**Background**

A young robotics company has promised fire and rescue services a remotely driven tracked robot that inspects damaged buildings before people enter. The first units go straight to crews, who will drive, clean and repair them themselves. Ten robots a year are planned.

**Goals**

- Drive at about 1 m/s, and for one hour of mixed driving (280 W on average) on a charge.
- Cross rubble and climb stairs of up to 35 degrees. It must be able to raise its own front end, and must stay put on the stairs when power is cut.
- Carry 5 kg of extra load beside its own equipment.
- Show the operator the front, the rear and both sides at once. The thermal and colour cameras must be aimed without turning the robot, and the laser scanner needs a free view over its full 240 degrees.
- A stop button on the robot cuts every powered movement. If commands cease, drive power must be off within 0.5 s.

**Constraints**

- At most 950 mm long at full stretch, 550 mm wide and 600 mm high on level ground.
- At most 50 kg without the extra load, so that two people can carry it.
- It carries these units: a laptop of 242 x 336 x 40 mm, whose data ports begin 14 mm above its underside; a stereo camera of 46 x 162 x 41 mm; and a laser scanner with a 50 mm square base, 72 mm high.
- Batteries are charged off the robot, and are changed with the laptop in place.
- Crews set the track tension with hand tools.
- It works in dust, grit, puddles and dripping water, and takes knocks and short drops from rubble.

The designer's answer:

**What stairs and rubble demand**

1. **Load cases.** I size at the brief's limits: 50 kg plus 5 kg is 540 N. On 35-degree stairs, with 0.2 of the load on the track as drag, the tracks must push 540 x (sin 35° + 0.2 cos 35°) = 398 N. For a knock, one wheel takes three times the whole weight, 1620 N.

2. **Two bodies on a free hinge.** A rigid hull with 520 mm between its end axles would bridge hollows and lose grip. With a hinge 220 mm behind the front axle, the front wheels drop 220 x sin 30° = 110 mm. A powered hinge would have to hold about 18 kg at 180 mm, 32 N m, with another motor and gearbox. The ground moves the hinge for nothing, so it stays passive: 30 degrees down, 10 up.

**Six belts from two motors**

3. **Hinge and drive share one axis.** Belt lengths then stay the same as the bodies fold. Front and rear tracks run side by side and overlap at the hinge. In one lane, two 164 mm wheels could not share an axis, and rubble would lodge between them. The overlap takes 60 mm a side, which the width limit allows. A double pulley drives both tracks, and the front idler passes the motion to the flipper belt.

4. **Track drive.** Each side needs 398 / 2 x 0.0637 m = 12.7 N m. A 0.6 N m motor through 12:1 and 60/20 gears gives 21.6 N m before losses, 17 N m rated. If one track does all the work it needs 25 N m, against a peak of 40. Speed is 890 deg/s x 63.7 mm = 0.99 m/s.
   - End to end, two 213 mm motors need 426 mm; the hull is 328 mm wide inside. They lie crosswise, one above the other, 3.3 mm apart.
   - The spur gears are case-hardened 16MnCr5, in a greased nylon case.
   - The rear belt pulls outside the pulley's bearings, so the outer one sees 1620 x 82.5 / 45 = 3.0 kN, against a static rating of about 5 kN.
   - The 42CrMo4 stub, a 30/24 mm tube there, is bent to 1620 N x 87 mm / 1565 mm³ = 90 MPa.

5. **Hinge stops.** Falling from level, the front body brings about 18 x 9.81 x 0.18 x sin 30° = 16 J. A TPU tyre on each side is meant to take it in an arc slot, at an estimated 4 kN each. A fall from 10 degrees up brings 21 J; the force of that is still to be worked out.

**Lifting the nose**

6. **Two flippers on one shaft.** With the centre of mass near the hinge, lifting the front puts 540 x 300 / 706 = 229 N on the tips. At 186 mm that is 43 N m; the drive is rated at 48.
   - A drive for each flipper would allow separate angles, but needs a second motor, worm box and amplifier in a front hull 204 mm wide inside. Lifting the nose needs both flippers together.
   - A 0.1 N m motor, a 51:1 head and a 30:1 worm give 153 N m before losses; I count on 31%. The worm's lead angle of 5 degrees should hold the arms without a brake; that is to be tested.
   - A torque limiter set to 65 N m protects the worm. The 20 mm shaft, taken as 16.5 mm round at its key seat, then sees 74 MPa.

**Hulls that survive dirt and repair**

7. **Plate boxes.** Walls are 8 mm 6061-T6, with 10 mm cheeks at the hinge. Floors are 3 mm 5052, bent up at nose and tail. Welded boxes would warp the hinge bores; screwed and dowelled plates can be replaced singly. Lids are drawn down on metal lands through foam gaskets.

8. **Energy.** Two 11.1 V, 16 Ah packs in series hold 355 Wh: 1.27 h at 280 W. They lie 23 mm above the floor to keep them from its dents, whose depth after a drop must still be worked out, and slide out through a tail hatch with four screws. Keys bar a wrong insertion.

9. **Stopping.** The button drops a relay that feeds the contactor and the head servos. A second switch opens 300 ms after the last controller pulse, and cuts tracks and flippers. Spring-applied brakes then hold the tracks. On the stairs each must hold 310 x 0.0637 / 2 / 36 = 0.27 N m at its motor.

**Eyes above the machine**

10. **Open tower on the front body.** The scanner's window starts at 481 mm, 7 mm above the stereo camera. A closed tower would keep water out, but needs windows and hides the boards from a crew that must reach them. Four pods hold two cameras each and look to all sides.

11. **Aimed head.** It pans 60 degrees each way, and tilts 30 down and 15 up. Even 0.5 kg at 40 mm needs 0.2 N m; each servo gives 0.3 continuously. A separate bearing carries the head, so the pan servo carries torque only.

12. **Leads over the hinge.** They hang in loops with slack for the full 30 degrees. Those from the rear hull end in plugs on its lid; the others run to the laptop.

**Making ten a year**

- Hull and arm plates: cut and milled 6061-T6. Edge threads are drilled in jigs; pockets keep metal round them.
- Floors, tray and brackets: cut and bent 5052, with bend radii and no welds. The rear lid stays flat.
- Pulleys, stubs, hubs and drive shafts: turned, with pulley teeth and key seats milled. The flipper shaft is cut from hardened shafting.
- Gear cases, camera pods and head shells: PA12 printed from powder, since moulds make no sense at this volume.
- Rails, rollers and shoes: acetal, which bears the belts on a step's edge.
- Bought: belts with vulcanised lugs, motors, worm set, limiter, bearings, amplifiers, packs and sensors.

**Assembly and service**

1. Screw the rear shell together with a bar through both hinge stubs. Then ream and dowel, so that the bores stay in line.
2. Fit the gear trains.
3. Close the worm box on the flipper shaft, and build the front hull round it and the hinge.
4. Add wheels, belts and flippers.
5. Wire the rear hull, lower in the motors, and close the lid.
6. Bolt on the tower, strap down the laptop, and insert the packs.

A track motor lifts out once laptop, tray, lid and three screws are off, the upper motor first.

**Check against the brief**

- Length: met, 845 mm, and about 9 mm more with all belts at full take-up. Width: met, 490 mm over the bolt heads.
- Height: met, 505 mm, and about 560 mm with the flippers pressing the nose up as far as they can.
- Mass: to be weighed. The specification's 45 kg is my sum by body. The model has no handholds for two carriers yet; they must be added.
- Units carried: met. Laptop, stereo camera and scanner are drawn at the brief's sizes, and the laptop's ports begin 7 mm above the tray's lip.
- Speed: met, 0.99 m/s at 22.2 V.
- Running time: 1.27 h by calculation; to be tested.
- Stairs: thrust is met, 534 N rated against 398. Grip, tipping and brakes are to be tested.
- Rubble: no sum shows that the robot crosses it; to be tested.
- Raising the front: 48 N m against 43 by calculation. The margin is thin and the drive's efficiency is assumed, so this is to be tested.
- Extra 5 kg: its place is on the laptop deck, on the 100 x 140 mm that are free at the rear of the laptop's lid. What lid and tray can bear must be worked out before release; shocks to be tested. On the stairs it pulls downhill with 5 x 9.81 x sin 35° = 28 N, so two straps of 1 m go over it and round laptop and tray. Each has 400 mm to spare; less 50 to close it, that is enough for a load 170 mm high. One that high hides the ground from the rear pod up to 1.9 m behind the tail, so loads should lie flat.
- Views and aiming: not shown yet. The eight fixed cameras look along the diagonals, so each lens must take in over 90 degrees to show what lies straight ahead, behind and beside; its angle must be specified. The head turns without the robot, but at 60 degrees of pan a front post of the tower, at atan(96 / 51) = 62 degrees, stands before its lenses; the front posts must be moved.
- Scanner's view: met. Only the rear pod's leads stand as high as the scanner's window, and they lie straight behind it, in its blind sector.
- Stop: the button cuts all five drives. The 300 ms switch leaves 200 ms for the controller to notice that commands have ceased and for the contactor to open; to be tested.
- Battery change: met, with the laptop in place; the packs come out through the tail hatch, and are charged off the robot.
- Track tension: met with hand tools, though the front stub's bolts are awkward behind the wheel.
- Puddles: hull seals to be tested. Dust and dripping water: missed, because the tower's boards are open. These boards, the terminal strip, the open-topped camera pods and the laptop need removable, sealed covers before release, the laptop's strong enough for the extra 5 kg on top; how their heat and leads get out, and the added weight, must be worked out. The lenses of pods and head stand 1 mm off their walls, so that they can be turned to focus; a foam ring seals each of these gaps. The grommet at the head's rear is still open round its three leads, and needs a pierced membrane before release.
- Knocks and drops: to be tested, above all the hinge stops, which must take 21 J if the nose falls from 10 degrees up.

Other trade-offs: the flippers cannot move separately. Only 19 mm is free under the belly's screw heads. The gap between tower floor and rear lid can pinch a finger, as can the one between the hulls under the hinge when the nose folds down; both must be guarded over the hinge's whole travel before release. How the guards clear the leads above and the ground below must be worked out. The model still lacks these guards, as well as the handholds, the covers and the head's membrane called for above. A spare dowelled plate needs new dowel holes beside its neighbour's old ones, drilled and reamed in place; in the rear shell, with the bar through both hinge stubs.

design.py (build123d, millimetres) builds the pieces and their assembly, and ends with product, the parts list, where each made piece names the folder of its shop programs. Its other words: bodies: what moves as one, the first standing still; joins: how the copies of a body hold; joints: a tree, each at 0 in the pose drawn; stops: copies that meet at the end of a range; couples: gears, screws, belts and cables; cables: drawn only; order: each copy with the way it comes from, and how far; show: about six seconds of the product at work; carries: the load of its use; yearly: how many are made in a year; spec: the ratings, loads, sizes and flows of such a product; drives: what moves each axis; tools: tool points with their payload; tolerances: datums, sizes and fits that matter, by piece. Part 1 of 6:

FILE: design.py
"""Tracked rescue robot: two bodies on a passive hinge, two powered flippers, a sensor tower and a laptop.

x points to the rear, z up; the origin lies on the floor under the hinge. Sizes named _Y are distances from the middle plane.
"""

from collections import defaultdict
from contextlib import contextmanager
from functools import cache
from math import acos, asin, atan, cos, degrees, dist, pi, radians, sin, tan

from build123d import *


# ---- Axes
AXLE_Z = 82
REAR_X, FRONT_X = 300, -220
FLIPPER_LENGTH, FLIPPER_DROOP = 186, 2.5
FLIPPER_UP, FLIPPER_DOWN = 100, 45
HINGE_UP, HINGE_DOWN = 10, 30
HEAD_X, HEAD_Z = -178, 325
SIDES = {"left": -1, "right": 1}

# ---- Metric screws: coarse pitch and clearance hole
PITCH = {2: 0.4, 3: 0.5, 4: 0.7, 5: 0.8, 6: 1.0, 8: 1.25, 10: 1.5}
CLEAR = {2: 2.4, 3: 3.4, 4: 4.5, 5: 5.5, 6: 6.6, 8: 9, 10: 10.5}
INSERT = {3: (4, 4)}  # heat-set inserts: hole and length
LEAD_IN = 0.5
RUN_FIT, PRESS_FIT, SEAT_FIT, JOURNAL_FIT = 0.04, 0.04, 0.02, 0.01  # bearing seats are N7, turning journals k5
DOWEL_D, DOWEL_SEAT, DOWEL_DEPTH, DOWELS = 4, 3.98, 10, {"Long dowel": 16, "Short dowel": 12}  # ISO 2338, in holes reamed after both pieces are screwed together

# ---- Tracks: T10 belts and pulleys to ISO 17396
BELT_PITCH, CORD_OVER_TIP, BACK_OVER_CORD = 10, 0.93, 4.3
BIG_TEETH, TIP_TEETH = 40, 25
BELT_TOOTH = (5.3, 3.5, 2.5)  # root, tip, height
GROOVE = (6.6, 4.0, 2.8)  # top, bottom, depth
TRACK_WIDTH, FLIPPER_TRACK_WIDTH, BELT_PLAY = 45, 35, 0.5
LUG_BASE, LUG_TOP, LUG_ROOT = 15, 9, 0.8
REAR_LUGS, FRONT_LUGS, FLIPPER_LUGS = (24, 34), (20, 20), (16, 10)  # count, and the first one's place along the belt
BIG_R, TIP_R = (n * BELT_PITCH / (2 * pi) for n in (BIG_TEETH, TIP_TEETH))
LUG_HEIGHT = AXLE_Z - BIG_R - BACK_OVER_CORD + LUG_ROOT

# ---- Wheels
PULLEY_WIDTH, FLIPPER_PULLEY_WIDTH = TRACK_WIDTH + 2 * BELT_PLAY, FLIPPER_TRACK_WIDTH + 2 * BELT_PLAY
INNER_Y, OUTER_Y, ROOT_Y = 123, 183, 188  # inboard faces of the pulleys
TOOTH_BAND, CHANNEL_WALL = 12, 4  # teeth in two bands with a dirt channel between them
DISC_D, DISC_T, DISC_BORE, DISC_SCREW_R = 133, 4, 64, 49
TIP_DISC_D, TIP_DISC_BORE, TIP_SCREW_R = 88, 40, 29
SPOKES, SPOKE, WINDOW_R, STAGGER = 6, 10, (33, 56), 30
WHEEL_TURN, REAR_WHEEL_TURN = 9, 36
CAP_D, CAP_T, CAP_SCREW_R, CAP_TURN = 64, 6, 24.5, 30
HUB_D, ARM_FLANGE_D, ARM_FLANGE_T, ARM_SCREW_R = 34, 72, 7, 31
ROOT_BORE, ROOT_RECESS = 58, 76
B6906, B6004, B6001, B6706 = (30, 47, 9), (20, 42, 12), (12, 28, 8), (30, 37, 4)  # bearings: bore, outside, width

# ---- Hulls
HULL_H, PLATE, FLOOR_T, LID_T = 58, 8, 3, 2  # HULL_H is half the depth
GASKET_SHEET, GASKET_T = 1.5, 1  # closed-cell foam under lid and tower, as cut and as squeezed; floors and corners are bedded in sealant
LAND_L, GASKET_EAR = 10, 4  # at each screw the wall rises through the gasket, and the plate is drawn down on metal
CHEEK_Y, CHEEK_T, FRONT_SIDE_Y, REAR_SIDE_Y = 90, 10, 102, 164
NOSE_X, BULKHEAD_X, NECK_X, SHOULDER_X, TAIL_X = -263, -74, -48, 85, 352
NECK_BEVEL, SKID_BEVEL, SCRAPER_X, FLOOR_BEND_R = 30, 16, 62, 4
CORNER_SCREW_Z, DOWEL_Z, END_SCREW_ZS = 36, 18, (-32, 36)
POCKET_H, POCKET_R, POCKET_DEPTH, POCKET_RIM = 90, 7, 5, 13  # lightening pockets
FRONT_EDGE_SCREWS, REAR_EDGE_SCREWS, CHEEK_EDGE_SCREWS = (-250, -160, -70), (130, 226, 322), (-5, 57)
FRONT_BELLY_SCREWS = (-236, *FRONT_EDGE_SCREWS[1:])
TAIL_EDGE_SCREWS, NOSE_EDGE_SCREWS, NECK_SCREW_Z, CHEEK_DOWELS = (-100, 0, 100), (-60, 60), 20, (10, 78)
NOSE_PLUG, NOSE_CLAMPS, CLAMP_SPAN, CLAMP_T = (32, 52), [(65, 24), (65, -31)], 12, 5  # across and up from the lamp
DECK_STRIP_W = 12
HULL_TOP, HULL_BOTTOM = AXLE_Z + HULL_H, AXLE_Z - HULL_H
DECK_Z = HULL_TOP + GASKET_T + LID_T

# ---- Track guards and rollers
ROLLER_D, ROLLER_Z, ROLLER_SPAN, SLEEVE_D, SLEEVE_L = 25, 47.5, 94, 12, 44
GUARD_T, GUARD_H, GUARD_CLEAR_R, GUARD_END, GUARD_RIB, GUARD_POCKET = 6, 56, 69, 55, 6, 3
FRONT_GUARD_POCKET = (68, 76)  # on its inboard face
BOSS_D, BOSS_L = 20, 12
RAIL_T, RAIL_TOP, RAIL_SEAT, RAIL_HOLE = 10, 59.5, 10, 10.2  # slide rails behind the guards, 0.7 mm off the belts' teeth
RAIL_PAST, RAIL_TIP, RAIL_DEPTH, RAIL_STEM, RAMP = 5, 9, 23, 20, (10, 2)

# ---- Stub axles, hinge and shafts
STUB_FLANGE_T, STUB_BORE, STUB_SHOULDER_D, STUB_END_Y, STUB_WEB = 6, 23, 35, 177, 7
HINGE_STUB = (78, 50, 31)  # flange, journal, screw radius
HINGE_BORE, HINGE_FIT = 24, 0.08  # the bore takes the aligning bar, and later passes the drive shaft's collar
FRONT_STUB, FRONT_FLANGE_T = (66, 38, 27.5), 8
FRONT_TAKE_UP, FRONT_BOLT_HOLE, WIDE_WASHER = 1, 7.5, (15, 5.3, 2)  # DIN 7349 for M5
CLIP_GROOVE, CLIP_T = (28.6, 1.6), 1.5  # DIN 471 for a 30 mm shaft
QUILL_GROOVE, BORE_GROOVE, BORE_CLIP = (30.3, 1.6), (44.5, 1.85), (36.3, 1.75)  # DIN 471 for a 32 mm shaft, DIN 472 for a 42 mm bore
HINGE_BUSH_D, SHAFT_BUSH_L, SHAFT_BUSH_FLANGE, SHAFT_SEAL = 56, 10, (29.5, 6), (20, 26, 4)
END_FLOAT, HULL_FLOAT = 0.2, 0.4  # between turned faces, and across the cut plates of a hull
STOP_R, STOP_D, STOP_L, STOP_SLEEVE_D, STOP_FOOT_D, STOP_PLAY, STOP_WALL = 60, 30, 8, 16, 24, 0.4, 7
STOP_LOBE = (20, 28)  # behind each end of the slot: radius and angle
STOP_TURN, STOP_SWING = (HINGE_DOWN - HINGE_UP) / 2, (HINGE_DOWN + HINGE_UP) / 2
ENCODER_R, ENCODER_TURN, ENCODER_D = 46, 120, 11
REAR_FLANGE_D, REAR_SPIGOT_D, TAKE_UP = 60, 16, 4
STUB_NUT, STUB_NUT_REACH = (46, 25, 16), 30
SHAFT_D, KEY, KEY_DEPTH, KEYWAY_R, LONG_KEY, SHORT_KEY = 20, 6, 3.5, 12.8, 28, 18  # keys to DIN 6885 A
SHAFT_COLLAR = (23.4, 3)
WASHER_D, WASHER_T = 26, 2.5

# ---- Track drive
MODULE, WHEEL_TEETH, IDLER_TEETH, PINION_TEETH, GEAR_WIDTH, BACKLASH = 1.5, 60, 42, 20, 14, 0.12
GEAR_LINE, GEAR_Y, MOTOR_Y = 13, 68, 58
IDLER_U = MODULE * (WHEEL_TEETH + IDLER_TEETH) / 2
MOTOR_U = IDLER_U + MODULE * (IDLER_TEETH + PINION_TEETH) / 2
PILLARS = [(IDLER_U, 0), (46, 32), (58, -40)]  # along and across the line of the gears; the first carries the idler
PILLAR_D, PILLAR_L, SPIGOT_D, SPIGOT_L, IDLER_BUSH_D = 12, CHEEK_Y - MOTOR_Y - PLATE, 9, 2, 16
MOTOR_D, MOTOR_L, MOTOR_PILOT, MOTOR_SCREW_R, MOTOR_SHAFT, PINION_HUB = 52, 213, 32, 22, 12, 8
GEAR_CASE_WALL, GEAR_CASE_FLOOR, GEAR_CASE_ROOM, GEAR_CASE_SEAM = 2, 1.2, 1.5, 109
MOTOR_PLATE_END, COVER_EAR, COVER_EAR_SCREW = 30, (24, 3), (24.5, 7)  # the pinion cover's ear: width and thickness
MOTOR_LIFT = (3, 18)  # a motor comes out so far inboard, so far rearward, and then up
MOTOR_CAN_D, MOTOR_SADDLE, MOTOR_SADDLE_Y, MOTOR_SADDLE_SCREW, HEAT_PAD = 50, (19, 54, 15), 101, 23, 0.5

# ---- Flipper drive
WORM_MODULE, WORM_D, WORM_WHEEL_TEETH, WORM_WHEEL_WIDTH, WORM_BACKLASH = 2, 22, 30, 20, 0.25
WORM_THROAT = [(-10, 2, 33), (-5, 0.9, 32.9), (0, 0, 32), (5, 0.9, 32.9), (10, 2, 33)]  # across the wheel: place, rise of the teeth, tip radius
WORM_Y, WORM_THREAD, WORM_SHOULDERS, WORM_SET_SCREW, WORM_SHIM = 48, 15, (-20.5, 24), 20, 0.5
WORM_CAP, WORM_CAP_GAP = (22, 4), 0.5  # the sealing cap ahead of the worm's front bearing: diameter and width
WORM_LEAD, WORM_ANGLE = pi * WORM_MODULE, degrees(atan(WORM_MODULE / WORM_D))
WORM_RISE = (WORM_D + WORM_MODULE * WORM_WHEEL_TEETH) / 2
HOUSING_BORE, HOUSING_WALL, HOUSING_END, HOUSING_FLANGE, HOUSING_FILLET, HOUSING_BUSH_FLANGE = 68, 3, 6, (92, 7), 9.5, 1.5
HOUSING_H, HOUSING_RELIEF, HOUSING_SCREW_R, HOUSING_SCREW_TURN = 32, (13, 37.5, 17), 41, 48  # the relief: rear end, lower edge, half of what stays
ADAPTER_W, ADAPTER_HOLES = 52, (18, 42)
TORQUE_X, TORQUE_PIN, TORQUE_FOOT = FRONT_X / 2, (12, 22), (20, 13)
SMALL_MOTOR_D, SMALL_MOTOR_L, SMALL_MOTOR_PILOT, SMALL_MOTOR_SCREW_R, SMALL_MOTOR_SHAFT, ADAPTER_T = 32, 105, 19, 13, 8, 6
WHEEL_HUB, QUILL_BUSH_D = (46, 10), 40
QUILL_Y, QUILL_END_Y, QUILL_D, QUILL_SEAT, QUILL_FLANGE, QUILL_SCREW_R = -16, 80, 35, 32, (63, 6), 25
LIMITER_STEPS = [(65, 26), (56, 36), (38, 43)]  # body, setting ring and hub: diameter and reach
GATE_W, GATE_EAR, GATE_SCREW, GATE_PLAY, MOTOR_DRAW = 30, (54, 6), 21, 0.2, 16  # the notch in the bulkhead, into which the motor is drawn back
POT_T, POT_SCREW_R = 12, 27

# ---- Flipper arms: u along the arm from its pivot, h across it
ARM_T, ARM_Y = 6, 229
BLOCK_L = FLIPPER_PULLEY_WIDTH + 2 * DISC_T + 2
ARM_ROOT_R, ARM_SHOULDER, ARM_END = 42, (40, 53), (160, 38)
ARM_WINDOW = (97, 122, 22)
BLOCK_ENDS, BLOCK_HOLE = (70, 112), (77, 23, 9)
SHOE_SIZE, SHOE_GAP, SHOE_START, SHOE_SCREW_XS, SHOE_SUNK = (105, 32, 8), 0.5, 43, (29, 56), 1.5  # slide shoes behind the belt's runs
ARM_BOLT, ARM_SCREW = (91, 33), (85, 16)
SLIDE_W, SLIDE_T, SLIDE_SUNK, SLIDE_POST_U, POST_BAR_D = 20, 6, 2, 135, 12
SLIDE_PLAY = 0.15

# ---- Lamp
LAMP_D, LAMP_T, REFLECTOR_D, REFLECTOR_T, LAMP_SCREW_R, LED_D, LED_T, LED_LENS = 78, 6, 72, 4, 30, 20, 3, 12
LAMP_LEAD_HOLE, HEAD_LEAD_HOLE = 7, 12

# ---- Electrics in the hulls
AMP_SIZE, AMP_BASE, AMP_HOLES, AMP_X, FLIPPER_AMP_Y = (110, 70, 24), 3, (100, 56), 208, -33
BATTERY_SIZE, BATTERY_LIFT, BATTERY_PLAY, BATTERY_PAD_T, BATTERY_GAP = (165, 65, 50), 23, 0.5, 3, 2  # the pads are squeezed to the gap
BATTERY_KEY = (14, 9, 4)  # the groove along each pack's top: place, width, depth
PLUG_SIZE, PLUG_PINS, PLUS_PIN_D, PLUG_SCREW_Y = (8, 44, 28), (6, 10, 16), 8, 17  # the pins: diameter, length, pitch
COVER_T, COVER_FOOT, COVER_END, COVER_SCREW_XS, COVER_WINDOW = 1.5, 16, 332, (205, 310), (112, 30)
HATCH_SIZE, HATCH_HOLES, HATCH_STOP_D = (164, 60, 3), (150, 42), 9
STOP_BOARD, STOP_BOARD_HOLES, STOP_BOARD_X, PCB_T, STANDOFF_L = (90, 110), (78, 98), 232, 1.6, 10
TERMINAL_UNITS = {"Contactor": (290, -108), "Minus bus": (212, -102)}
CONTACTOR_SIZE, BUS_SIZE, STUD_H, FOOT_SPAN, CLINCH_STUD = (40, 44, 50), (26, 48, 18), 6, 64, (4, 12)
MAIN_SWITCH_Y, PANEL_Z, PANEL_T, PANEL_HOLE = 116, 10, PLATE - POCKET_DEPTH, 22.5  # the hole to IEC 60947-5-1
ISOLATOR_SIZE, ISOLATOR_STUDS, SWITCH_GUARD = (44, 42), (22, 10), (50, 42, 17, 2)  # the guard: outside, bore, height, floor
TAIL_FITTINGS = {"Start button": (-116, 2), "Logic fuse": (-101, 32), "Flipper fuse": (-131, 32)}  # across and up
M16_HOLE, M16_NECK, FUSE_DEPTH, BUTTON_DEPTH = 16.5, 12, 42, 30
BREAKER_Z, BREAKER_SIZE, BREAKER_NECK, BREAKER_HOLE = 37, (44, 20, 46), (12, 14), 12.5
VENT_AT, VENT_NECK = (30, -78), 6
LID_SOCKET_AT, SOCKET_FLANGE, SOCKET_SHELL, SOCKET_SCREW, JACK_POST, PLUG_HOOD = (164, -30), (12.5, 53, 3), (8.4, 39), 23.5, 5, (24, 40, 15)  # D-sub of shell size B, IEC 60807-2
SENSOR_SOCKET_AT, SENSOR_NECK, SENSOR_PLUG = (-12, -45), 12, (10.5, 26)  # M8, IEC 61076-2-104
GROMMET_D, LEAD_HOLE = 20, 6
FLOOR_LEADS = [(3, -3, 3), (3, 3, 3), (-3, 3, 3), (-3, -3, 3)]  # in their grommet: place and diameter

# ---- Laptop deck
TRAY_X, TRAY_Y, TRAY_Z, TRAY_T, TRAY_LIP = (86, 348), 180, 168, 2, 12
TRAY_POST_D, ROOF_POST_D, SPACER_D = 12, 8, 6
TRAY_POSTS = [(x, y) for x in (110, 324) for y in (-150, 150)]
LAPTOP_X, LAPTOP_SIZE, LAPTOP_PAD_T, LAPTOP_BASE_T, LAPTOP_LID_T = 217, (242, 336), 3, 29, 11  # the base lies 7 mm deep between the tray's lips
LAPTOP_Z = TRAY_Z + TRAY_T + LAPTOP_PAD_T
LAPTOP_TOP = LAPTOP_Z + LAPTOP_BASE_T + LAPTOP_LID_T
PORT_Z, SIDE_PORTS, LIP_CLIP_X = 190, (262, 293, 315), 262
LAPTOP_HINGE, LAPTOP_HINGE_Y, LAPTOP_LATCH, LAPTOP_JACK_X, SEAM = (16, 44, 12.5), 138, (10, 72, 1.5), 177, 0.8
STRAP_YS, STRAP_W, STRAP_T, STRAP_END, TIE_X = (-68, 95), 20, 2, (130, 208, 9), 222  # the free end: from, to, rise
LOAD_AT, LOAD_STRAP_YS, LOAD_STRAP_FOLDS = (285, 14), (-42, 45), (158, 100, 4)  # the spare length's folds: place, length, count
RADIO_AT, RADIO_SIZE, RADIO_PLUG_AT, RADIO_JACK_AT = (155, 6), (76, 52, 25), (-16, 12), (16, 12)
INLINE_PLUG, INLINE_PLUG_AT, LOOM_TIE_X = (9, 38), (354, -131, 199), 64
ANTENNA_AT, ANTENNA_BASE, ANTENNA_D, ANTENNA_H, PATCH_T = (188, -120), (76, 66, 22), 12, 170, 2

# ---- Tower
TOWER_X, TOWER_Y, TOWER_FLOOR_T = (-265, -60), 110, 4
TOWER_Z = HULL_TOP + GASKET_T + TOWER_FLOOR_T
POSTS = [(x, y) for x in (-229, -84) for y in (-96, 96)]
POST_D, POST_FOOT, POST_FLANGE_D = 12, (18, 26, 4), 26
TIE_REACH, TIE_R, TIE_ZS = 12, 6.5, (295, 333, 359)
LEAD_TIE_REACH, LEAD_TIE_R = 10, 2.6
LEAD_TIES, FAR_TIE_ZS = {"video": (385, 0), "control": (314, 90)}, (385, 200)  # on the near post, with their way, and on the far one
SADDLES = {"Cable clamp": (19, 10, 9), "Wire clamp": (12, 3, 5)}  # tie mounts: side, bore, height of the bore
CABLE_CLAMPS, WIRE_CLAMPS, LAMP_GROMMET_AT = {"loom": (41, -53), "near": (36, -10), "far": (36, 78)}, [(-180, -74), (-222, -74)], (-244, -42)
SHELF_Z, SHELF_T, SHELF_X, SHELF_Y = 430, 3, (-268, -238, -70, -10), (85, 105, 36)
SHELF_TOP = SHELF_Z + SHELF_T
ROOF_Z, ROOF_T, ROOF_X, ROOF_Y = 470, 2, (-219, -62), 107
ROOF_POSTS = [(x, y) for x in (-134, -92) for y in (-79, 79)]
STEREO_X, STEREO_SIZE, STEREO_BASELINE, STEREO_SCREW_Y = -243, (46, 162, 41), 130, 40
STEREO_BEZEL, STEREO_FIELD = 16, (22, 66, -7, 43)  # the field sunk in its top: size and place
SCANNER_BASE, SCANNER_BASE_H, SCANNER_D, SCANNER_H, SCANNER_SCREWS = 50, 41, 40, 72, [(-20, -20), (20, 20)]
VIDEO_AT, VIDEO_SIZE = (-189, -64), (58, 58, 33)
IMU_AT, IMU_SIZE, IMU_PLATE, IMU_PLUG_L = (-155, -20), (42, 56, 24), (62, 64, 3), 22
GAS_AT, GAS_SIZE, GAS_VENT_AT, BOX_SCREW = (-150, 48), (58, 64, 36), (17, -11), 20
TERMINAL_AT, TERMINAL_SIZE, TOWER_GROMMET = (-192, 58), (14, 46, 16), (-132, -78)
BOARD_XS, BOARD_HOLES, BOARD_HOLE_Z = (-104, -86, -68), (116, 62), 191  # front faces of sensor, controller and power board
SENSOR_BOARD, CONTROL_BOARD, POWER_BOARD = (130, 76), (160, 100), (190, 114)
BOARD_FOOT_Z, RACK_X, RACK_W, RACK_FOOT, BRACKET_T = 153, -61, 16, 26, 2
STOP_BOX, STOP_BOX_Z, STOP_BOX_SCREW, STOP_NECK, STOP_GLAND = (68, 68, 53), 372, 18, 11, (15, 14)  # the emergency stop, on the tower's right side
STOP_BRACKET, STOP_BRACKET_T = (52, 37, 84), 4  # width, foot, leg

# ---- Where the sockets stand on the boards
SOCKETS = {
    "Stop board": {"supply": (36, 26), "contactor": (36, 0), "right brake": (-20, 47), "left brake": (-20, -47), "right amplifier": (14, 47), "left amplifier": (14, -47),
                   "loom": (-36, -8), "start": (36, -26)},
    "Power board": {"loom": (78, 0), "stereo": (76, 48), "video": (54, 48), "control": (0, 48), "scanner": (-54, 48), "head": (-76, 48), "stop": (-85, 36)},
    "Control board": {"laptop": (64, 41), "power": (28, 41), "sensors": (-6, 41), "pan": (-48, 41), "tilt": (-64, 41), "flipper": (73, 12), "lamp": (73, -4), "angle": (73, -20), "hinge": (73, -38)},
    "Sensor board": {"control": (22, 28), "thermometer": (-14, 28), "inertial": (-40, 28), "gas": (-44, -16), "front pod": (-14, -28)},
    "Pod board": {"lead": (-5, 0), "left": (5.5, 8), "right": (5.5, -8)},
}

# ---- Camera pods
POD_W, POD_SIDE, POD_L, POD_H, POD_WALL, POD_FLOOR, POD_LENS_Z = 72, 32, 64, 44, 2.5, 3, 18
POD_FLOOR_SCREWS, POD_BACK_SCREW = [(16, -27), (16, 27)], (18, 38)
POD_BOARD, POD_BOARD_X, POD_BOARD_Z, POD_BOARD_SCREW_Y = (22, 46), 19, 30, 18
FRONT_POD_X, FRONT_POD_LIFT, REAR_POD_X, SIDE_POD_X, SIDE_POD_Z = -199, 13, -55, -130, 408
POD_BRACKET, POD_BRACKET_SCREW = (50, 21, 20), 14  # width, foot, leg
POD_CAMERA_SCREW, CORE_SCREW, FOCUS_GAP = 10.5, 20, 1  # each camera has its own two screws, and its lens turns free of the wall, against a foam ring

# ---- Sensor head, about its pivot; rows: x, half width, half height
HEAD_ROWS, HEAD_MID, HEAD_WALL = [(-44, 32, 60), (-22, 33, 61), (10, 31, 55), (40, 20, 34)], -11, 2.5
FACE_T, FACE_SCREWS, MASK_T = 4, [(-26, -22), (26, -22), (26, 0)], 14
THERMAL_Z, COLOUR_Z, THERMOMETER_AT = 22, -42, (-20, 1)
SERVO_SIZE, SERVO_OFFSET, SERVO_EAR, SERVO_EAR_T, SERVO_HOLES = (40, 20, 37), 10, 7.5, 2.5, (48, 10)  # standard servo
HORN_T, HORN_D, HORN_SCREW_R, SERVO_SPACER = 5, 25, 9, 28
PAN_PLATE, PAN_HOLES, PAN_LEDGE, PAN_HUB_FLOOR, PAN_HUB_HOLE = (60, 46, 6), (50, 20), 1, 3, 11
YOKE_Y, YOKE_TOP_W, YOKE_ARM = 44, 32, (-22, 42, -54)
YOKE_SHORT = -14  # end of the far arm
PAN_Z = SHELF_Z - SERVO_SPACER - SERVO_EAR_T  # lower face of the pan servo's ears
HORN_Z = PAN_Z - SERVO_EAR - HORN_T
YOKE_Z = HORN_Z - PAN_HUB_FLOOR
PAN_PLATE_Z = YOKE_Z + 1
HEAD_BOSS_Y = YOKE_Y + BRACKET_T - SERVO_EAR - HORN_T

UP, DOWN = (Align.CENTER, Align.CENTER, Align.MIN), (Align.CENTER, Align.CENTER, Align.MAX)
CUT = Mode.SUBTRACT


# ======== Patterns and features

def polar(r, angle):
    return r * cos(radians(angle)), r * sin(radians(angle))


def ring(r, count, start=0):
    return [polar(r, start + 360 * k / count) for k in range(count)]


def corners(length, width, x=0, y=0):
    return [(x + i * length / 2, y + j * width / 2) for i in (-1, 1) for j in (-1, 1)]


def pair(x, y):
    return [(x, -y), (x, y)]


def swung(point, angle):
    x, y, _ = Vector(*point).rotate(Axis.Z, angle)
    return x, y


def top(z):
    return Plane.XY.offset(z)


def under(z=0):
    return Plane((0, 0, z), x_dir=(1, 0, 0), z_dir=(0, 0, -1))


def drilled(face, spots, d, depth):
    """Holes from a face whose normal points out of the metal."""
    with Locations(face), Locations(*spots):
        Cylinder(d / 2, depth, align=DOWN, mode=CUT)


def tapped(face, spots, m, depth):
    """Blind threads, with the tap drill three pitches deeper."""
    drilled(face, spots, m, depth)
    drilled(face, spots, m - PITCH[m], depth + 3 * PITCH[m])


def sunk(face, spots, m, depth):
    """Clearance holes, countersunk for ISO 10642 heads."""
    drilled(face, spots, CLEAR[m], depth)
    with Locations(face), Locations(*spots):
        Cone(m / 2, 1.12 * m, 0.62 * m, align=DOWN, mode=CUT)


def bored(face, spots, d, depth):
    """Seats with a lead-in at their mouth."""
    drilled(face, spots, d, depth)
    with Locations(face), Locations(*spots):
        Cone(d / 2, d / 2 + LEAD_IN, LEAD_IN, align=DOWN, mode=CUT)


def edge_tapped(spots, way, z, m=4, depth=9):
    """Threads in a plate's edge: spots on the outline, way the edge's outward direction, z the height in the plate."""
    for x, y in spots:
        tapped(Plane((x, y, z), z_dir=(*way, 0)), [(0, 0)], m, depth)


def edge_dowelled(spots, way, z):
    for x, y in spots:
        drilled(Plane((x, y, z), z_dir=(*way, 0)), [(0, 0)], DOWEL_SEAT, DOWEL_DEPTH)


def half_section(*points):
    """Half section of a turned piece from (diameter, z) corners; a third number chamfers the corner."""
    plain, outline = [Vector(p[0] / 2, 0, p[1]) for p in points], []
    for k, p in enumerate(points):
        near = (plain[k - 1], plain[(k + 1) % len(plain)])
        outline += [plain[k] + (q - plain[k]).normalized() * p[2] for q in near] if len(p) > 2 else [plain[k]]
    return Face(Wire.make_polygon(outline))


def rounded(*points):
    """A flat outline from (x, y) corners; a third number is the corner's radius."""
    face = Face(Wire.make_polygon([p[:2] for p in points]))
    for p in points:
        if len(p) > 2:
            face = face.fillet_2d(p[2], [face.vertices().sort_by_distance((*p[:2], 0))[0]])
    return face if face.normal_at().Z > 0 else -face


def mirrored(*points):
    """The corners of one half of an outline, and their images across the x axis."""
    return [*points, *[(p[0], -p[1], *p[2:]) for p in reversed(points)]]


def round_hull(a, ra, b, rb):
    """The outline round two circles."""
    turn, lean = degrees(atan((b[1] - a[1]) / (b[0] - a[0]))), degrees(acos((ra - rb) / dist(a, b)))
    on = lambda centre, r, angle: Vector(*centre) + polar(r, turn + angle)
    return Face(Wire([Edge.make_three_point_arc(on(a, ra, lean), on(a, ra, 180), on(a, ra, -lean)), Edge.make_line(on(a, ra, -lean), on(b, rb, -lean)),
                      Edge.make_three_point_arc(on(b, rb, -lean), on(b, rb, 0), on(b, rb, lean)), Edge.make_line(on(b, rb, lean), on(a, ra, lean))]))


def strip(t, radius, *points):
    """Section of a bent sheet: its inside face runs through the points, the metal lies to the right of that way."""
    ways = [(Vector(*b) - Vector(*a)).normalized() for a, b in zip(points, points[1:])]
    inside, outside = [], []
    for k, p in enumerate(points):
        before, after = ways[max(k - 1, 0)], ways[min(k, len(ways) - 1)]
        right = (before + after).rotate(Axis.Z, -90) / (1 + before.dot(after))
        turn = before.cross(after).Z
        radii = ((radius,), (radius + t,))[::1 if turn > 0 else -1] if abs(turn) > 1e-6 else ((), ())
        inside.append((*p, *radii[0]))
        outside.append((p[0] + t * right.X, p[1] + t * right.Y, *radii[1]))
    return rounded(*inside, *reversed(outside))


def gear_outline(module, teeth, backlash):
    """Involute teeth of 20 degrees, one of them centred on the x axis."""
    pitch_r, angle = module * teeth / 2, radians(20)
    base, root, tip = pitch_r * cos(angle), pitch_r - 1.25 * module, pitch_r + module
    involute = lambda a: tan(a) - a
    half = lambda r: degrees((pi * module / 2 - backlash) / (2 * pitch_r) + involute(angle) - involute(acos(min(base / r, 1))))
    low, edges = max(base, root), []
    for k in range(teeth):
        at = lambda r, side, n=k: polar(r, 360 * n / teeth + side * half(r))
        edges += [Edge.make_three_point_arc(at(low, side), at((low + tip) / 2, side), at(tip, side)) for side in (-1, 1)]
        edges += [Edge.make_line(at(low, side), at(root, side)) for side in (-1, 1) if low > root]
        edges += [Edge.make_three_point_arc(at(tip, -1), at(tip, 0), at(tip, 1)), Edge.make_line(at(root, 1), at(root, -1, k + 1))]
    face = Face(Wire(edges))
    return face if face.normal_at().Z > 0 else -face


def pocket(face, *spans, start=-POCKET_H / 2, edge=POCKET_H / 2):
    """Lightening pockets, each between two places along a plate; they reach from start to edge along the face's y."""
    for a, b in spans:
        outline = rounded((a, start, POCKET_R), (b, start, POCKET_R), (b, edge, POCKET_R), (a, edge, POCKET_R))
        extrude(face * outline, POCKET_DEPTH, dir=-face.z_dir, mode=CUT)


def keyway_outline(width, reach):
    return rounded(*mirrored((-1, width / 2), (reach, width / 2, 0.5)))


def keyway(length, width=KEY, reach=KEYWAY_R):
    """The keyway of a hub, toward +x."""
    extrude(keyway_outline(width, reach), length, mode=CUT)


def key_seat(z, length, d=SHAFT_D):
    """The seat of a key in a shaft, toward +x."""
    seat = Plane((d / 2 - KEY_DEPTH, 0, z), x_dir=(0, 0, 1), z_dir=(1, 0, 0))
    with BuildSketch(seat) as slot:
        SlotOverall(length, KEY)
    extrude(slot.sketch, KEY, mode=CUT)


@cache
def make_sleeve(outside, bore, length, lead_in=0.3):
    with BuildPart() as sleeve:
        revolve(half_section((bore, 0), (outside, 0, lead_in), (outside, length, lead_in), (bore, length)), Axis.Z)
    return sleeve.part


@cache
def make_flanged_bush(bore, outside, length, flange_d, flange_t):
    """The flange lies under z = 0."""
    with BuildPart() as bush:
        revolve(half_section((bore, -flange_t, 0.3), (flange_d, -flange_t), (flange_d, 0), (outside, 0), (outside, length, 0.3), (bore, length, 0.3)), Axis.Z)
    return bush.part


def make_pressed_bush(bore, seat, fit, *length_and_flange):
    """Its bore closes by the interference when it is pressed in."""
    return make_flanged_bush(bore + fit, seat + fit, *length_and_flange)


@cache
def make_pillar(d, length, m, depth):
    """A rod, tapped at both ends."""
    with BuildPart() as pillar:
        revolve(half_section((0, 0), (d, 0, LEAD_IN), (d, length, LEAD_IN), (0, length)), Axis.Z)
        if length < 2 * (depth + 5 * PITCH[m]):
            drilled(top(length), [(0, 0)], m, length)
        else:
            for end in (under(), top(length)):
                tapped(end, [(0, 0)], m, depth)
    return pillar.part


# ======== Tracks and wheels

def belt_run(small_r, centres):
    """Lean of the straight runs, their length, and the length of the cord."""
    lean = asin((BIG_R - small_r) / centres)
    run = centres * cos(lean)
    return lean, run, 2 * run + small_r * (pi - 2 * lean) + BIG_R * (pi + 2 * lean)


def on_belt(s, small_r, centres):
    """The place s along the cord, from the big pulley over the upper run; its y points outward."""
    lean, run, length = belt_run(small_r, centres)
    s, wrap = s % length, small_r * (pi - 2 * lean)
    if s < run:
        return Rot(0, 0, -degrees(lean)) * Pos(s, BIG_R)
    if s < run + wrap:
        return Pos(centres, 0) * Rot(0, 0, -degrees(lean + (s - run) / small_r)) * Pos(0, small_r)
    if s < 2 * run + wrap:
        return Pos(centres, 0) * Rot(0, 0, degrees(lean) - 180) * Pos(s - run - wrap, small_r)
    return Rot(0, 0, degrees((length - s) / BIG_R - lean)) * Pos(0, BIG_R)


def belt_teeth(small_r, centres, turn=0):
    """Where the teeth lie along the cord, when the big pulley has a groove at the angle turn."""
    lean, _, length = belt_run(small_r, centres)
    count, first = round(length / BELT_PITCH), -BIG_R * (radians(turn) + lean) % BELT_PITCH
    return [first + k * length / count for k in range(count)]


def lug_places(small_r, centres, lugs):
    count, first = lugs
    step = belt_run(small_r, centres)[2] / count
    return [on_belt(first + k * step, small_r, centres) * Pos(0, BACK_OVER_CORD - LUG_ROOT) for k in range(count)]


def make_belt(small_r, centres, width, lugs, turn=0):
    """An endless toothed belt, cured in one piece with its lugs."""
    root, tip, height = BELT_TOOTH
    with BuildPart() as belt:
        with BuildSketch():
            add(round_hull((0, 0), BIG_R + BACK_OVER_CORD, (centres, 0), small_r + BACK_OVER_CORD))
            add(round_hull((0, 0), BIG_R - CORD_OVER_TIP, (centres, 0), small_r - CORD_OVER_TIP), mode=CUT)
            with Locations(*[on_belt(s, small_r, centres) for s in belt_teeth(small_r, centres, turn)]):
                add(rounded((-tip / 2, -CORD_OVER_TIP - height), (tip / 2, -CORD_OVER_TIP - height), (root / 2 + 0.2, 0), (-root / 2 - 0.2, 0)))
            with Locations(*lug_places(small_r, centres, lugs)):
                add(rounded((-LUG_BASE / 2, 0), (LUG_BASE / 2, 0), (LUG_TOP / 2, LUG_HEIGHT), (-LUG_TOP / 2, LUG_HEIGHT)))
        extrude(amount=width / 2, both=True)
    return belt.part


def pulley_d(teeth):
    return teeth * BELT_PITCH / pi - 2 * CORD_OVER_TIP


def rim(teeth, width, bore):
    """Corners of a pulley's rim, with the dirt channel."""
    d, channel = pulley_d(teeth), bore + 2 * CHANNEL_WALL
    return [(d, 0), (d, TOOTH_BAND), (channel, TOOTH_BAND), (channel, width - TOOTH_BAND), (d, width - TOOTH_BAND), (d, width)]


def groove_outline(teeth):
    mouth, bottom, depth = GROOVE
    r = pulley_d(teeth) / 2
    return rounded(*mirrored((r + depth, mouth - bottom / 2), (r - depth, bottom / 2, 1.6)))


def cut_grooves(teeth, width):
    with BuildSketch() as grooves:
        with PolarLocations(0, teeth):
            add(groove_outline(teeth))
    extrude(grooves.sketch, width, mode=CUT)


@cache
def spoke_windows():
    with BuildSketch() as windows:
        Circle(WINDOW_R[1])
        Circle(WINDOW_R[0], mode=CUT)
        with PolarLocations(WINDOW_R[0], SPOKES):
            Rectangle(2 * WINDOW_R[0], SPOKE, mode=CUT)
        fillet(windows.vertices(), 5.5)
    return windows.sketch


DISC_SCREWS, TIP_SCREWS = ring(DISC_SCREW_R, SPOKES), ring(TIP_SCREW_R, 4)
COUPLING_SCREWS = ring(DISC_SCREW_R, SPOKES, STAGGER)
SPIGOT_FIT = 0.1


def on_two_bearings(teeth, width, spigot, bearing):
    """Half section of a pulley with a spigot for a disc and a bearing seat at each end."""
    _, seat, depth = bearing
    a, b, spigot, channel, seat = -DISC_T, width + DISC_T, spigot - SPIGOT_FIT, rim(teeth, width, seat), seat - SEAT_FIT
    return half_section((seat, a, LEAD_IN), (spigot, a, LEAD_IN), (spigot, 0), *channel, (spigot, width), (spigot, b, LEAD_IN), (seat, b, LEAD_IN),
                        (seat, b - depth), (round(seat) - 4, b - depth), (round(seat) - 4, a + depth), (seat, a + depth))


def make_idler_pulley():
    with BuildPart() as pulley:
        revolve(on_two_bearings(BIG_TEETH, PULLEY_WIDTH, DISC_BORE, B6906), Axis.Z)
        cut_grooves(BIG_TEETH, PULLEY_WIDTH)
        extrude(spoke_windows(), PULLEY_WIDTH, mode=CUT)
        drilled(top(PULLEY_WIDTH), DISC_SCREWS, 4, PULLEY_WIDTH)
    return pulley.part


def staggered_spokes(width):
    """The inner band is screwed to a coupling, through the outer band's windows; the outer disc has threads of its own."""
    extrude(Rot(0, 0, STAGGER) * spoke_windows(), TOOTH_BAND, mode=CUT)
    extrude(top(width - TOOTH_BAND) * spoke_windows(), TOOTH_BAND, mode=CUT)
    drilled(top(TOOTH_BAND), COUPLING_SCREWS, CLEAR[4], TOOTH_BAND)
    drilled(top(width), DISC_SCREWS, 4, TOOTH_BAND)


def make_drive_pulley():
    a, b, spigot = -DISC_T, PULLEY_WIDTH + DISC_T, DISC_BORE - SPIGOT_FIT
    with BuildPart() as pulley:
        revolve(half_section((HUB_D, a, LEAD_IN), (spigot, a, LEAD_IN), (spigot, 0), *rim(BIG_TEETH, PULLEY_WIDTH, HUB_D), (spigot, PULLEY_WIDTH), (spigot, b, LEAD_IN), (HUB_D, b, LEAD_IN)), Axis.Z)
        cut_grooves(BIG_TEETH, PULLEY_WIDTH)
        staggered_spokes(PULLEY_WIDTH)
        drilled(top(b), ring(CAP_SCREW_R, 4, CAP_TURN), 5, DISC_T + TOOTH_BAND)
    return pulley.part


def make_root_pulley():
    width, spigot, floor = FLIPPER_PULLEY_WIDTH, DISC_BORE - SPIGOT_FIT, FLIPPER_PULLEY_WIDTH - 3
    with BuildPart() as pulley:
        revolve(half_section((ROOT_BORE, -DISC_T, LEAD_IN), (spigot, -DISC_T, LEAD_IN), (spigot, 0), *rim(BIG_TEETH, width, ROOT_BORE - 1), (ROOT_RECESS, width), (ROOT_RECESS, floor), (ROOT_BORE, floor)), Axis.Z)
        cut_grooves(BIG_TEETH, width)
        staggered_spokes(width)
    return pulley.part


def make_tip_pulley():
    width = FLIPPER_PULLEY_WIDTH
    with BuildPart() as pulley:
        revolve(on_two_bearings(TIP_TEETH, width, TIP_DISC_BORE, B6001), Axis.Z)
        cut_grooves(TIP_TEETH, width)
        drilled(top(width), TIP_SCREWS, 4, width)
        drilled(top(width), ring(TIP_SCREW_R - 1.5, 4, 45), 12, width)
    return pulley.part


def make_disc(d=DISC_D, bore=DISC_BORE, screws=DISC_SCREWS):
    with BuildPart() as disc:
        revolve(half_section((bore, 0, LEAD_IN), (d, 0, 1), (d, DISC_T, 1), (bore, DISC_T, LEAD_IN)), Axis.Z)
        sunk(top(DISC_T), screws, 4, DISC_T)
    return disc.part


def make_root_disc():
    return make_disc(DISC_D, ROOT_RECESS)


def make_tip_disc():
    return make_disc(TIP_DISC_D, TIP_DISC_BORE, TIP_SCREWS)


def make_coupling(width=OUTER_Y - INNER_Y - PULLEY_WIDTH):
    # Joins two pulleys on their spigots, and is a flange to each of their belts
    waist = 2 * DISC_SCREW_R + 12
    with BuildPart() as coupling:
        revolve(half_section((DISC_BORE, 0, LEAD_IN), (DISC_D, 0, 1), (DISC_D, DISC_T), (waist, DISC_T), (waist, width - DISC_T), (DISC_D, width - DISC_T), (DISC_D, width, 1), (DISC_BORE, width, LEAD_IN)), Axis.Z)
        drilled(top(width), COUPLING_SCREWS, 4, width)
        sunk(top(width), DISC_SCREWS, 4, width)
        drilled(top(width), ring(DISC_SCREW_R - 7, 2 * SPOKES, STAGGER / 2), 16, width)
    return coupling.part


def make_root_coupling():
    return make_coupling(ROOT_Y - INNER_Y - PULLEY_WIDTH)


def make_guard(span=REAR_X, ribbed=True):
    """The plate inside a track loop, between two wheels that stand span apart."""
    bolts = corners(ROLLER_SPAN, 2 * ROLLER_Z) if ribbed else pair(0, ROLLER_Z)
    with BuildPart() as guard:
        with BuildSketch() as outline:
            Rectangle(span - 2 * GUARD_END, 2 * GUARD_H)
            with Locations((-span / 2, 0), (span / 2, 0)):
                Circle(GUARD_CLEAR_R, mode=CUT)
            fillet(outline.vertices(), 4)
        extrude(amount=GUARD_T)
        if ribbed:
            with BuildSketch(top(GUARD_T)) as pockets:
                Rectangle(ROLLER_SPAN + GUARD_RIB, 2 * ROLLER_Z + GUARD_RIB)
                for lean in (-1, 1):
                    Rectangle(2 * ROLLER_SPAN, GUARD_RIB, rotation=lean * degrees(atan(2 * ROLLER_Z / ROLLER_SPAN)), mode=CUT)
                with Locations(*bolts):
                    Circle(BOSS_D / 2 + 1, mode=CUT)
                fillet(pockets.vertices(), 3.2)
            extrude(amount=-GUARD_POCKET, mode=CUT)
        else:
            with BuildSketch():
                RectangleRounded(*FRONT_GUARD_POCKET, POCKET_R)
            extrude(amount=GUARD_POCKET, mode=CUT)
        drilled(top(GUARD_T), bolts, CLEAR[6], GUARD_T)
    return guard.part


def make_front_guard():
    return make_guard(-FRONT_X, ribbed=False)


def rail_end(span):
    """Corners of a slide rail's end, with its ramp; x points at the belt."""
    end, (ramp, drop) = span / 2 - GUARD_END + RAIL_PAST, RAMP
    return [(RAIL_TOP, end - ramp, 20), (RAIL_TOP - drop, end, 1), (RAIL_TOP - RAIL_TIP, end, 2)]


def make_rear_rail():
    # Between the rollers it bears the belt on a step's edge, 3.5 mm clear of the guard
    back, seat = RAIL_TOP - RAIL_DEPTH, ROLLER_SPAN / 2
    with BuildPart() as rail:
        extrude(rounded(*mirrored(*rail_end(REAR_X), (back, seat + RAIL_SEAT, 10), (back, seat - RAIL_SEAT, 10), (RAIL_TOP - 14, seat / 2, 10))), RAIL_T)
        drilled(top(RAIL_T), pair(ROLLER_Z, seat), RAIL_HOLE, RAIL_T)
    return rail.part


def make_front_rail():
    # One piece for both runs, since each of them has one sleeve only
    quarter = [*rail_end(-FRONT_X), (RAIL_TOP - RAIL_DEPTH, RAIL_STEM / 2, 10)]
    with BuildPart() as rail:
        extrude(rounded(*mirrored(*quarter, *[(-x, y, r) for x, y, r in reversed(quarter)])), RAIL_T)
        drilled(top(RAIL_T), ring(ROLLER_Z, 2), RAIL_HOLE, RAIL_T)
    return rail.part


ROLLER_ROOM = SLEEVE_L - RAIL_T - END_FLOAT


def make_roller():
    return make_sleeve(ROLLER_D, SLEEVE_D, ROLLER_ROOM - 0.6, 1)


def make_roller_sleeve():
    """Its shoulder keeps the slide rail off the roller."""
    d, seat = SLEEVE_D - 2 * RUN_FIT, RAIL_SEAT - 2 * RUN_FIT
    with BuildPart() as sleeve:
        revolve(half_section((CLEAR[6], 0), (d, 0, 0.3), (d, ROLLER_ROOM, 0.2), (seat, ROLLER_ROOM), (seat, SLEEVE_L, 0.3), (CLEAR[6], SLEEVE_L)), Axis.Z)
    return sleeve.part


def make_guard_boss():
    return make_sleeve(BOSS_D, CLEAR[6], BOSS_L, 1)


# ======== Axles, shafts and hubs

def hollow_stub(face_y, flange, flange_t, journal, bore):
    """Half section of a stub axle, from its flange's face on the hull; journal and bore are lists of corners."""
    seat, end = INNER_Y - DISC_T - face_y, STUB_END_Y - face_y
    clip, (groove, width) = seat + PULLEY_WIDTH + 2 * DISC_T, CLIP_GROOVE
    return half_section(*bore, (flange, -flange_t, LEAD_IN), (flange, 0), *journal, (STUB_SHOULDER_D, journal[-1][1]), (STUB_SHOULDER_D, seat), (B6906[0], seat),
                        (B6906[0], clip), (groove, clip), (groove, clip + width), (B6906[0], clip + width), (B6906[0], end, LEAD_IN), (bore[0][0], end, LEAD_IN))


def make_hinge_stub():
    """The drive shaft's bearing lies between a shoulder and a circlip."""
    flange, d, screw_r = HINGE_STUB
    (_, outside, width), (groove, groove_w), length = B6004, BORE_GROOVE, FRONT_SIDE_Y + PLATE + 2 - CHEEK_Y
    seat, relief = outside - SEAT_FIT, outside - 6
    journal = [(d - RUN_FIT, 0), (d - RUN_FIT, CHEEK_T), (d - HINGE_FIT, CHEEK_T + 1), (d - HINGE_FIT, length, 1)]
    bore = [(HINGE_BORE, length - STUB_WEB), (relief, length - STUB_WEB), (relief, width), (seat, width), (seat, 0), (groove, 0), (groove, -groove_w), (seat, -groove_w), (seat, -STUB_FLANGE_T, LEAD_IN)]
    with BuildPart() as stub:
        revolve(hollow_stub(CHEEK_Y, flange, STUB_FLANGE_T, journal, bore), Axis.Z)
        sunk(under(-STUB_FLANGE_T), ring(screw_r, 4, 45), 5, STUB_FLANGE_T)
    return stub.part


def make_front_stub():
    """A jack screw in the nose draws it along a slot of the side plate, to tension the front belt. Its bore is packed with grease; the left one carries the angle sensor."""
    flange, d, screw_r = FRONT_STUB
    with BuildPart() as stub:
        revolve(hollow_stub(FRONT_SIDE_Y, flange, FRONT_FLANGE_T, [(d - RUN_FIT, 0), (d - RUN_FIT, PLATE - 0.5, 1)], [(STUB_BORE, -FRONT_FLANGE_T, LEAD_IN)]), Axis.Z)
        drilled(top(0), ring(screw_r, 4, 45), 5, FRONT_FLANGE_T)
        drilled(top(0), pair(0, POT_SCREW_R), 3, FRONT_FLANGE_T)
        edge_tapped([(-flange / 2, 0)], (-1, 0), -FRONT_FLANGE_T / 2, 4, 12)
    return stub.part

def make_rear_stub():
    """The bolt in the wheel's middle clamps it on the side plate, so the rear belt is tensioned from outside."""
    seat, spigot = OUTER_Y - DISC_T - REAR_SIDE_Y - PLATE, 0.5 - PLATE
    end = seat + PULLEY_WIDTH + 2 * DISC_T + END_FLOAT
    with BuildPart() as stub:
        revolve(half_section((CLEAR[8], spigot), (REAR_SPIGOT_D, spigot, LEAD_IN), (REAR_SPIGOT_D, 0), (REAR_FLANGE_D, 0), (REAR_FLANGE_D, STUB_FLANGE_T, LEAD_IN), (STUB_SHOULDER_D, STUB_FLANGE_T),
                             (STUB_SHOULDER_D, seat), (B6906[0], seat), (B6906[0], end, LEAD_IN), (CLEAR[8], end)), Axis.Z)
    return stub.part


def make_stub_nut():
    """Inside the hull: it takes the rear stub's bolt, and the jack screw in the tail draws it back."""
    length, width, t = STUB_NUT
    with BuildPart() as nut:
        with Locations((STUB_NUT_REACH - length / 2, 0, 0)):
            Box(length, width, t, align=UP)
        drilled(top(t), [(0, 0)], 8, t)
        edge_tapped([(STUB_NUT_REACH, 0)], (1, 0), t / 2, 5, 19)
    return nut.part


def make_idler_cap():
    return make_sleeve(STUB_SHOULDER_D, CLEAR[8], 3, LEAD_IN)


def make_end_washer():
    return make_sleeve(WASHER_D, CLEAR[5], WASHER_T, LEAD_IN)


def make_hinge_bush():
    return make_pressed_bush(HINGE_STUB[1], HINGE_BUSH_D, 2 * PRESS_FIT, PLATE, HINGE_BUSH_D + 9, FRONT_SIDE_Y - CHEEK_Y - CHEEK_T - HULL_FLOAT)


def make_shaft_bush():
    """One short bush a side carries the flipper shaft: it takes the 0.34 degrees of skew when the two stubs stand at opposite ends of their slots. Its flange holds the lip seal."""
    with BuildPart() as bush:
        add(make_pressed_bush(SHAFT_D + RUN_FIT, STUB_BORE, PRESS_FIT, SHAFT_BUSH_L, *SHAFT_BUSH_FLANGE))
        bored(under(-SHAFT_BUSH_FLANGE[1]), [(0, 0)], SHAFT_SEAL[1], SHAFT_SEAL[2] + LEAD_IN)
    return bush.part


STOP_BORE, STOP_FOOT_T = STOP_SLEEVE_D - 0.5, FRONT_SIDE_Y - CHEEK_Y - CHEEK_T


def make_stop_sleeve():
    return make_flanged_bush(CLEAR[10], STOP_SLEEVE_D, STOP_L + END_FLOAT, STOP_FOOT_D, STOP_FOOT_T)


def make_stop_buffer():
    """A hard polyurethane tyre, stretched over the stop's sleeve."""
    with BuildPart() as buffer:
        Cylinder(STOP_D / 2, STOP_L, align=UP)
        drilled(top(STOP_L), [(0, 0)], STOP_BORE, STOP_L)
    return buffer.part


CAP_Y = OUTER_Y + PULLEY_WIDTH + DISC_T
CAP_BOSS_L = 36
DRIVE_SHAFT_START, DRIVE_SHAFT_END = GEAR_Y + END_FLOAT, CAP_Y + CAP_T + HULL_FLOAT  # the inner end screw clamps gear and bearing; the outer one leaves the bearings unloaded
COLLAR_Y = CHEEK_Y + B6004[2]
DRIVE_KEYS = [((GEAR_Y + CHEEK_Y) / 2, SHORT_KEY), (CAP_Y - CAP_BOSS_L / 2, LONG_KEY)]
LIMITER_L = LIMITER_STEPS[-1][1]
ARM_HUB_L = ARM_Y - STUB_END_Y - SHAFT_BUSH_FLANGE[1] - HULL_FLOAT
FLIPPER_KEYS = [(y, LONG_KEY) for y in (ARM_HUB_L / 2 - ARM_Y, QUILL_Y - LIMITER_L / 2, ARM_Y - ARM_HUB_L / 2)]


def make_shaft(start, end, keys, steps=()):
    d = SHAFT_D - RUN_FIT
    with BuildPart() as shaft:
        revolve(half_section((0, start), (d, start, LEAD_IN), *steps, (d, end, LEAD_IN), (0, end)), Axis.Z)
        for z, length in keys:
            key_seat(z, length)
        for face in (under(start), top(end)):
            tapped(face, [(0, 0)], 5, 12)
    return shaft.part


def make_drive_shaft():
    """Gear and cap slip on; only the bearing's seat is tight, and the collar behind it takes the thrust."""
    slip, seat, (collar, length) = SHAFT_D - RUN_FIT, SHAFT_D + JOURNAL_FIT, SHAFT_COLLAR
    steps = [(slip, CHEEK_Y + LEAD_IN), (seat, CHEEK_Y + LEAD_IN), (seat, COLLAR_Y), (collar, COLLAR_Y), (collar, COLLAR_Y + length), (slip, COLLAR_Y + length)]
    return make_shaft(DRIVE_SHAFT_START, DRIVE_SHAFT_END, DRIVE_KEYS, steps)


def make_flipper_shaft():
    return make_shaft(-ARM_Y - ARM_T, ARM_Y + ARM_T, FLIPPER_KEYS)


def make_drive_cap():
    """Its outer face is z = CAP_T + CAP_BOSS_L."""
    boss, end = HUB_D - RUN_FIT, CAP_BOSS_L + CAP_T
    with BuildPart() as cap:
        revolve(half_section((SHAFT_D, 0, LEAD_IN), (boss, 0, 1), (boss, CAP_BOSS_L), (CAP_D, CAP_BOSS_L), (CAP_D, end, 1.5), (SHAFT_D, end, LEAD_IN)), Axis.Z)
        keyway(end)
        drilled(top(end), ring(CAP_SCREW_R, 4, CAP_TURN), CLEAR[5], CAP_T)
    return cap.part


def make_arm_hub():
    neck = ARM_HUB_L - ARM_FLANGE_T
    with BuildPart() as hub:
        revolve(half_section((SHAFT_D, 0, LEAD_IN), (HUB_D, 0, 1), (HUB_D, neck), (ARM_FLANGE_D, neck), (ARM_FLANGE_D, ARM_HUB_L, LEAD_IN), (SHAFT_D, ARM_HUB_L, LEAD_IN)), Axis.Z)
        keyway(ARM_HUB_L)
        drilled(top(ARM_HUB_L), ring(ARM_SCREW_R, 4), 5, ARM_FLANGE_T)
    return hub.part


# ======== Track drive

GEAR_BOSS_D, GEAR_BOSS_CHAMFER = 30, 1.5  # its chamfered end bears on the inner ring only


def make_drive_gear():
    end = CHEEK_Y - GEAR_Y
    with BuildPart() as gear:
        extrude(gear_outline(MODULE, WHEEL_TEETH, BACKLASH), GEAR_WIDTH)
        revolve(half_section((0, GEAR_WIDTH), (GEAR_BOSS_D + 2, GEAR_WIDTH), (GEAR_BOSS_D, GEAR_WIDTH + 1), (GEAR_BOSS_D, end, GEAR_BOSS_CHAMFER), (0, end)), Axis.Z)
        revolve(half_section((0, 0), (SHAFT_D + 2 * LEAD_IN, 0), (SHAFT_D, LEAD_IN), (SHAFT_D, end), (0, end)), Axis.Z, mode=CUT)
        keyway(end)
        drilled(top(GEAR_WIDTH), ring(28, 6, 30), 22, GEAR_WIDTH)
    return gear.part


def make_idler_gear():
    with BuildPart() as gear:
        extrude(gear_outline(MODULE, IDLER_TEETH, BACKLASH), GEAR_WIDTH)
        revolve(half_section((0, 0), (IDLER_BUSH_D + 2 * LEAD_IN, 0), (IDLER_BUSH_D, LEAD_IN), (IDLER_BUSH_D, GEAR_WIDTH), (0, GEAR_WIDTH)), Axis.Z, mode=CUT)
        drilled(top(GEAR_WIDTH), ring(19, 6, 30), 12, GEAR_WIDTH)
    return gear.part


PINION_HUB_D, PINION_KEYWAY = 22, (4, 7.8)  # DIN 6885 for a 12 mm shaft


def make_pinion():
    end = GEAR_WIDTH + PINION_HUB
    with BuildPart() as gear:
        extrude(gear_outline(MODULE, PINION_TEETH, BACKLASH), GEAR_WIDTH)
        revolve(half_section((0, GEAR_WIDTH), (PINION_HUB_D + 1.6, GEAR_WIDTH), (PINION_HUB_D, GEAR_WIDTH + 0.8), (PINION_HUB_D, end), (0, end)), Axis.Z)
        revolve(half_section((0, 0), (MOTOR_SHAFT + 2 * LEAD_IN, 0), (MOTOR_SHAFT, LEAD_IN), (MOTOR_SHAFT, end), (0, end)), Axis.Z, mode=CUT)
        keyway(end, *PINION_KEYWAY)
        drilled(Plane((0, PINION_HUB_D / 2, end - PINION_HUB / 2), z_dir=(0, 1, 0)), [(0, 0)], 4, PINION_HUB_D / 2)
    return gear.part


def make_idler_bush():
    flange = GEAR_Y - MOTOR_Y - PLATE - END_FLOAT
    return make_pressed_bush(PILLAR_D, IDLER_BUSH_D, PRESS_FIT, CHEEK_Y - GEAR_Y - END_FLOAT, IDLER_BUSH_D + 6, flange)


def make_gear_pillar():
    d, spigot, end = PILLAR_D - RUN_FIT, SPIGOT_D - RUN_FIT, PILLAR_L + SPIGOT_L - END_FLOAT
    with BuildPart() as pillar:
        revolve(half_section((CLEAR[5], PILLAR_L - end), (spigot, PILLAR_L - end, 0.3), (spigot, 0), (d, 0, 0.3), (d, PILLAR_L, 0.3), (spigot, PILLAR_L), (spigot, end, 0.3), (CLEAR[5], end)), Axis.Z)
    return pillar.part


EAR_SCREWS = pair(MOTOR_U + COVER_EAR_SCREW[0], COVER_EAR_SCREW[1])


def make_motor_plate():
    idler, upper, lower = PILLARS
    with BuildPart() as plate:
        with BuildSketch():
            add(rounded((upper[0] - 12, upper[1] + 9, 8), (lower[0] - 5, lower[1] - 9, 6), (lower[0] + 9, lower[1] - 9, 6), (lower[0] + 9, -26, 10), (MOTOR_U + MOTOR_PLATE_END, -26, 24), (MOTOR_U + MOTOR_PLATE_END, 24, 24)))
        extrude(amount=PLATE)
        bored(top(PLATE), [(MOTOR_U, 0)], MOTOR_PILOT, PLATE)
        sunk(top(PLATE), [(MOTOR_U + x, y) for x, y in ring(MOTOR_SCREW_R, 4, 45)], 4, PLATE)
        drilled(top(PLATE), EAR_SCREWS, 3, PLATE)
        drilled(top(PLATE), PILLARS, CLEAR[5], PLATE)
        bored(top(PLATE), PILLARS, SPIGOT_D, SPIGOT_L)
    return plate.part


IDLER_AT, MOTOR_AT, CASE_SENSOR_AT = polar(IDLER_U, GEAR_LINE), polar(MOTOR_U, GEAR_LINE), polar(ENCODER_R, -ENCODER_TURN)
CASE_DEPTH = PILLAR_L + 1


def gear_room(teeth):
    return MODULE * (teeth + 2) / 2 + GEAR_CASE_ROOM


def case_plan(wall):
    with BuildSketch(mode=Mode.PRIVATE) as outline:
        add(round_hull((0, 0), gear_room(WHEEL_TEETH) + wall, IDLER_AT, gear_room(IDLER_TEETH) + wall))
        add(round_hull(IDLER_AT, gear_room(PINION_TEETH) + wall, MOTOR_AT, gear_room(PINION_TEETH) + wall))
        with Locations(CASE_SENSOR_AT):
            Circle(ENCODER_D / 2 + 1 + wall)
        Rectangle(2 * NECK_BEVEL, 2 * (20 + wall), align=(Align.MAX, Align.CENTER))
        with Locations((NECK_X, 0)):
            Rectangle(NECK_BEVEL, 2 * HULL_H, align=(Align.MAX, Align.CENTER), mode=CUT)
    return outline.sketch
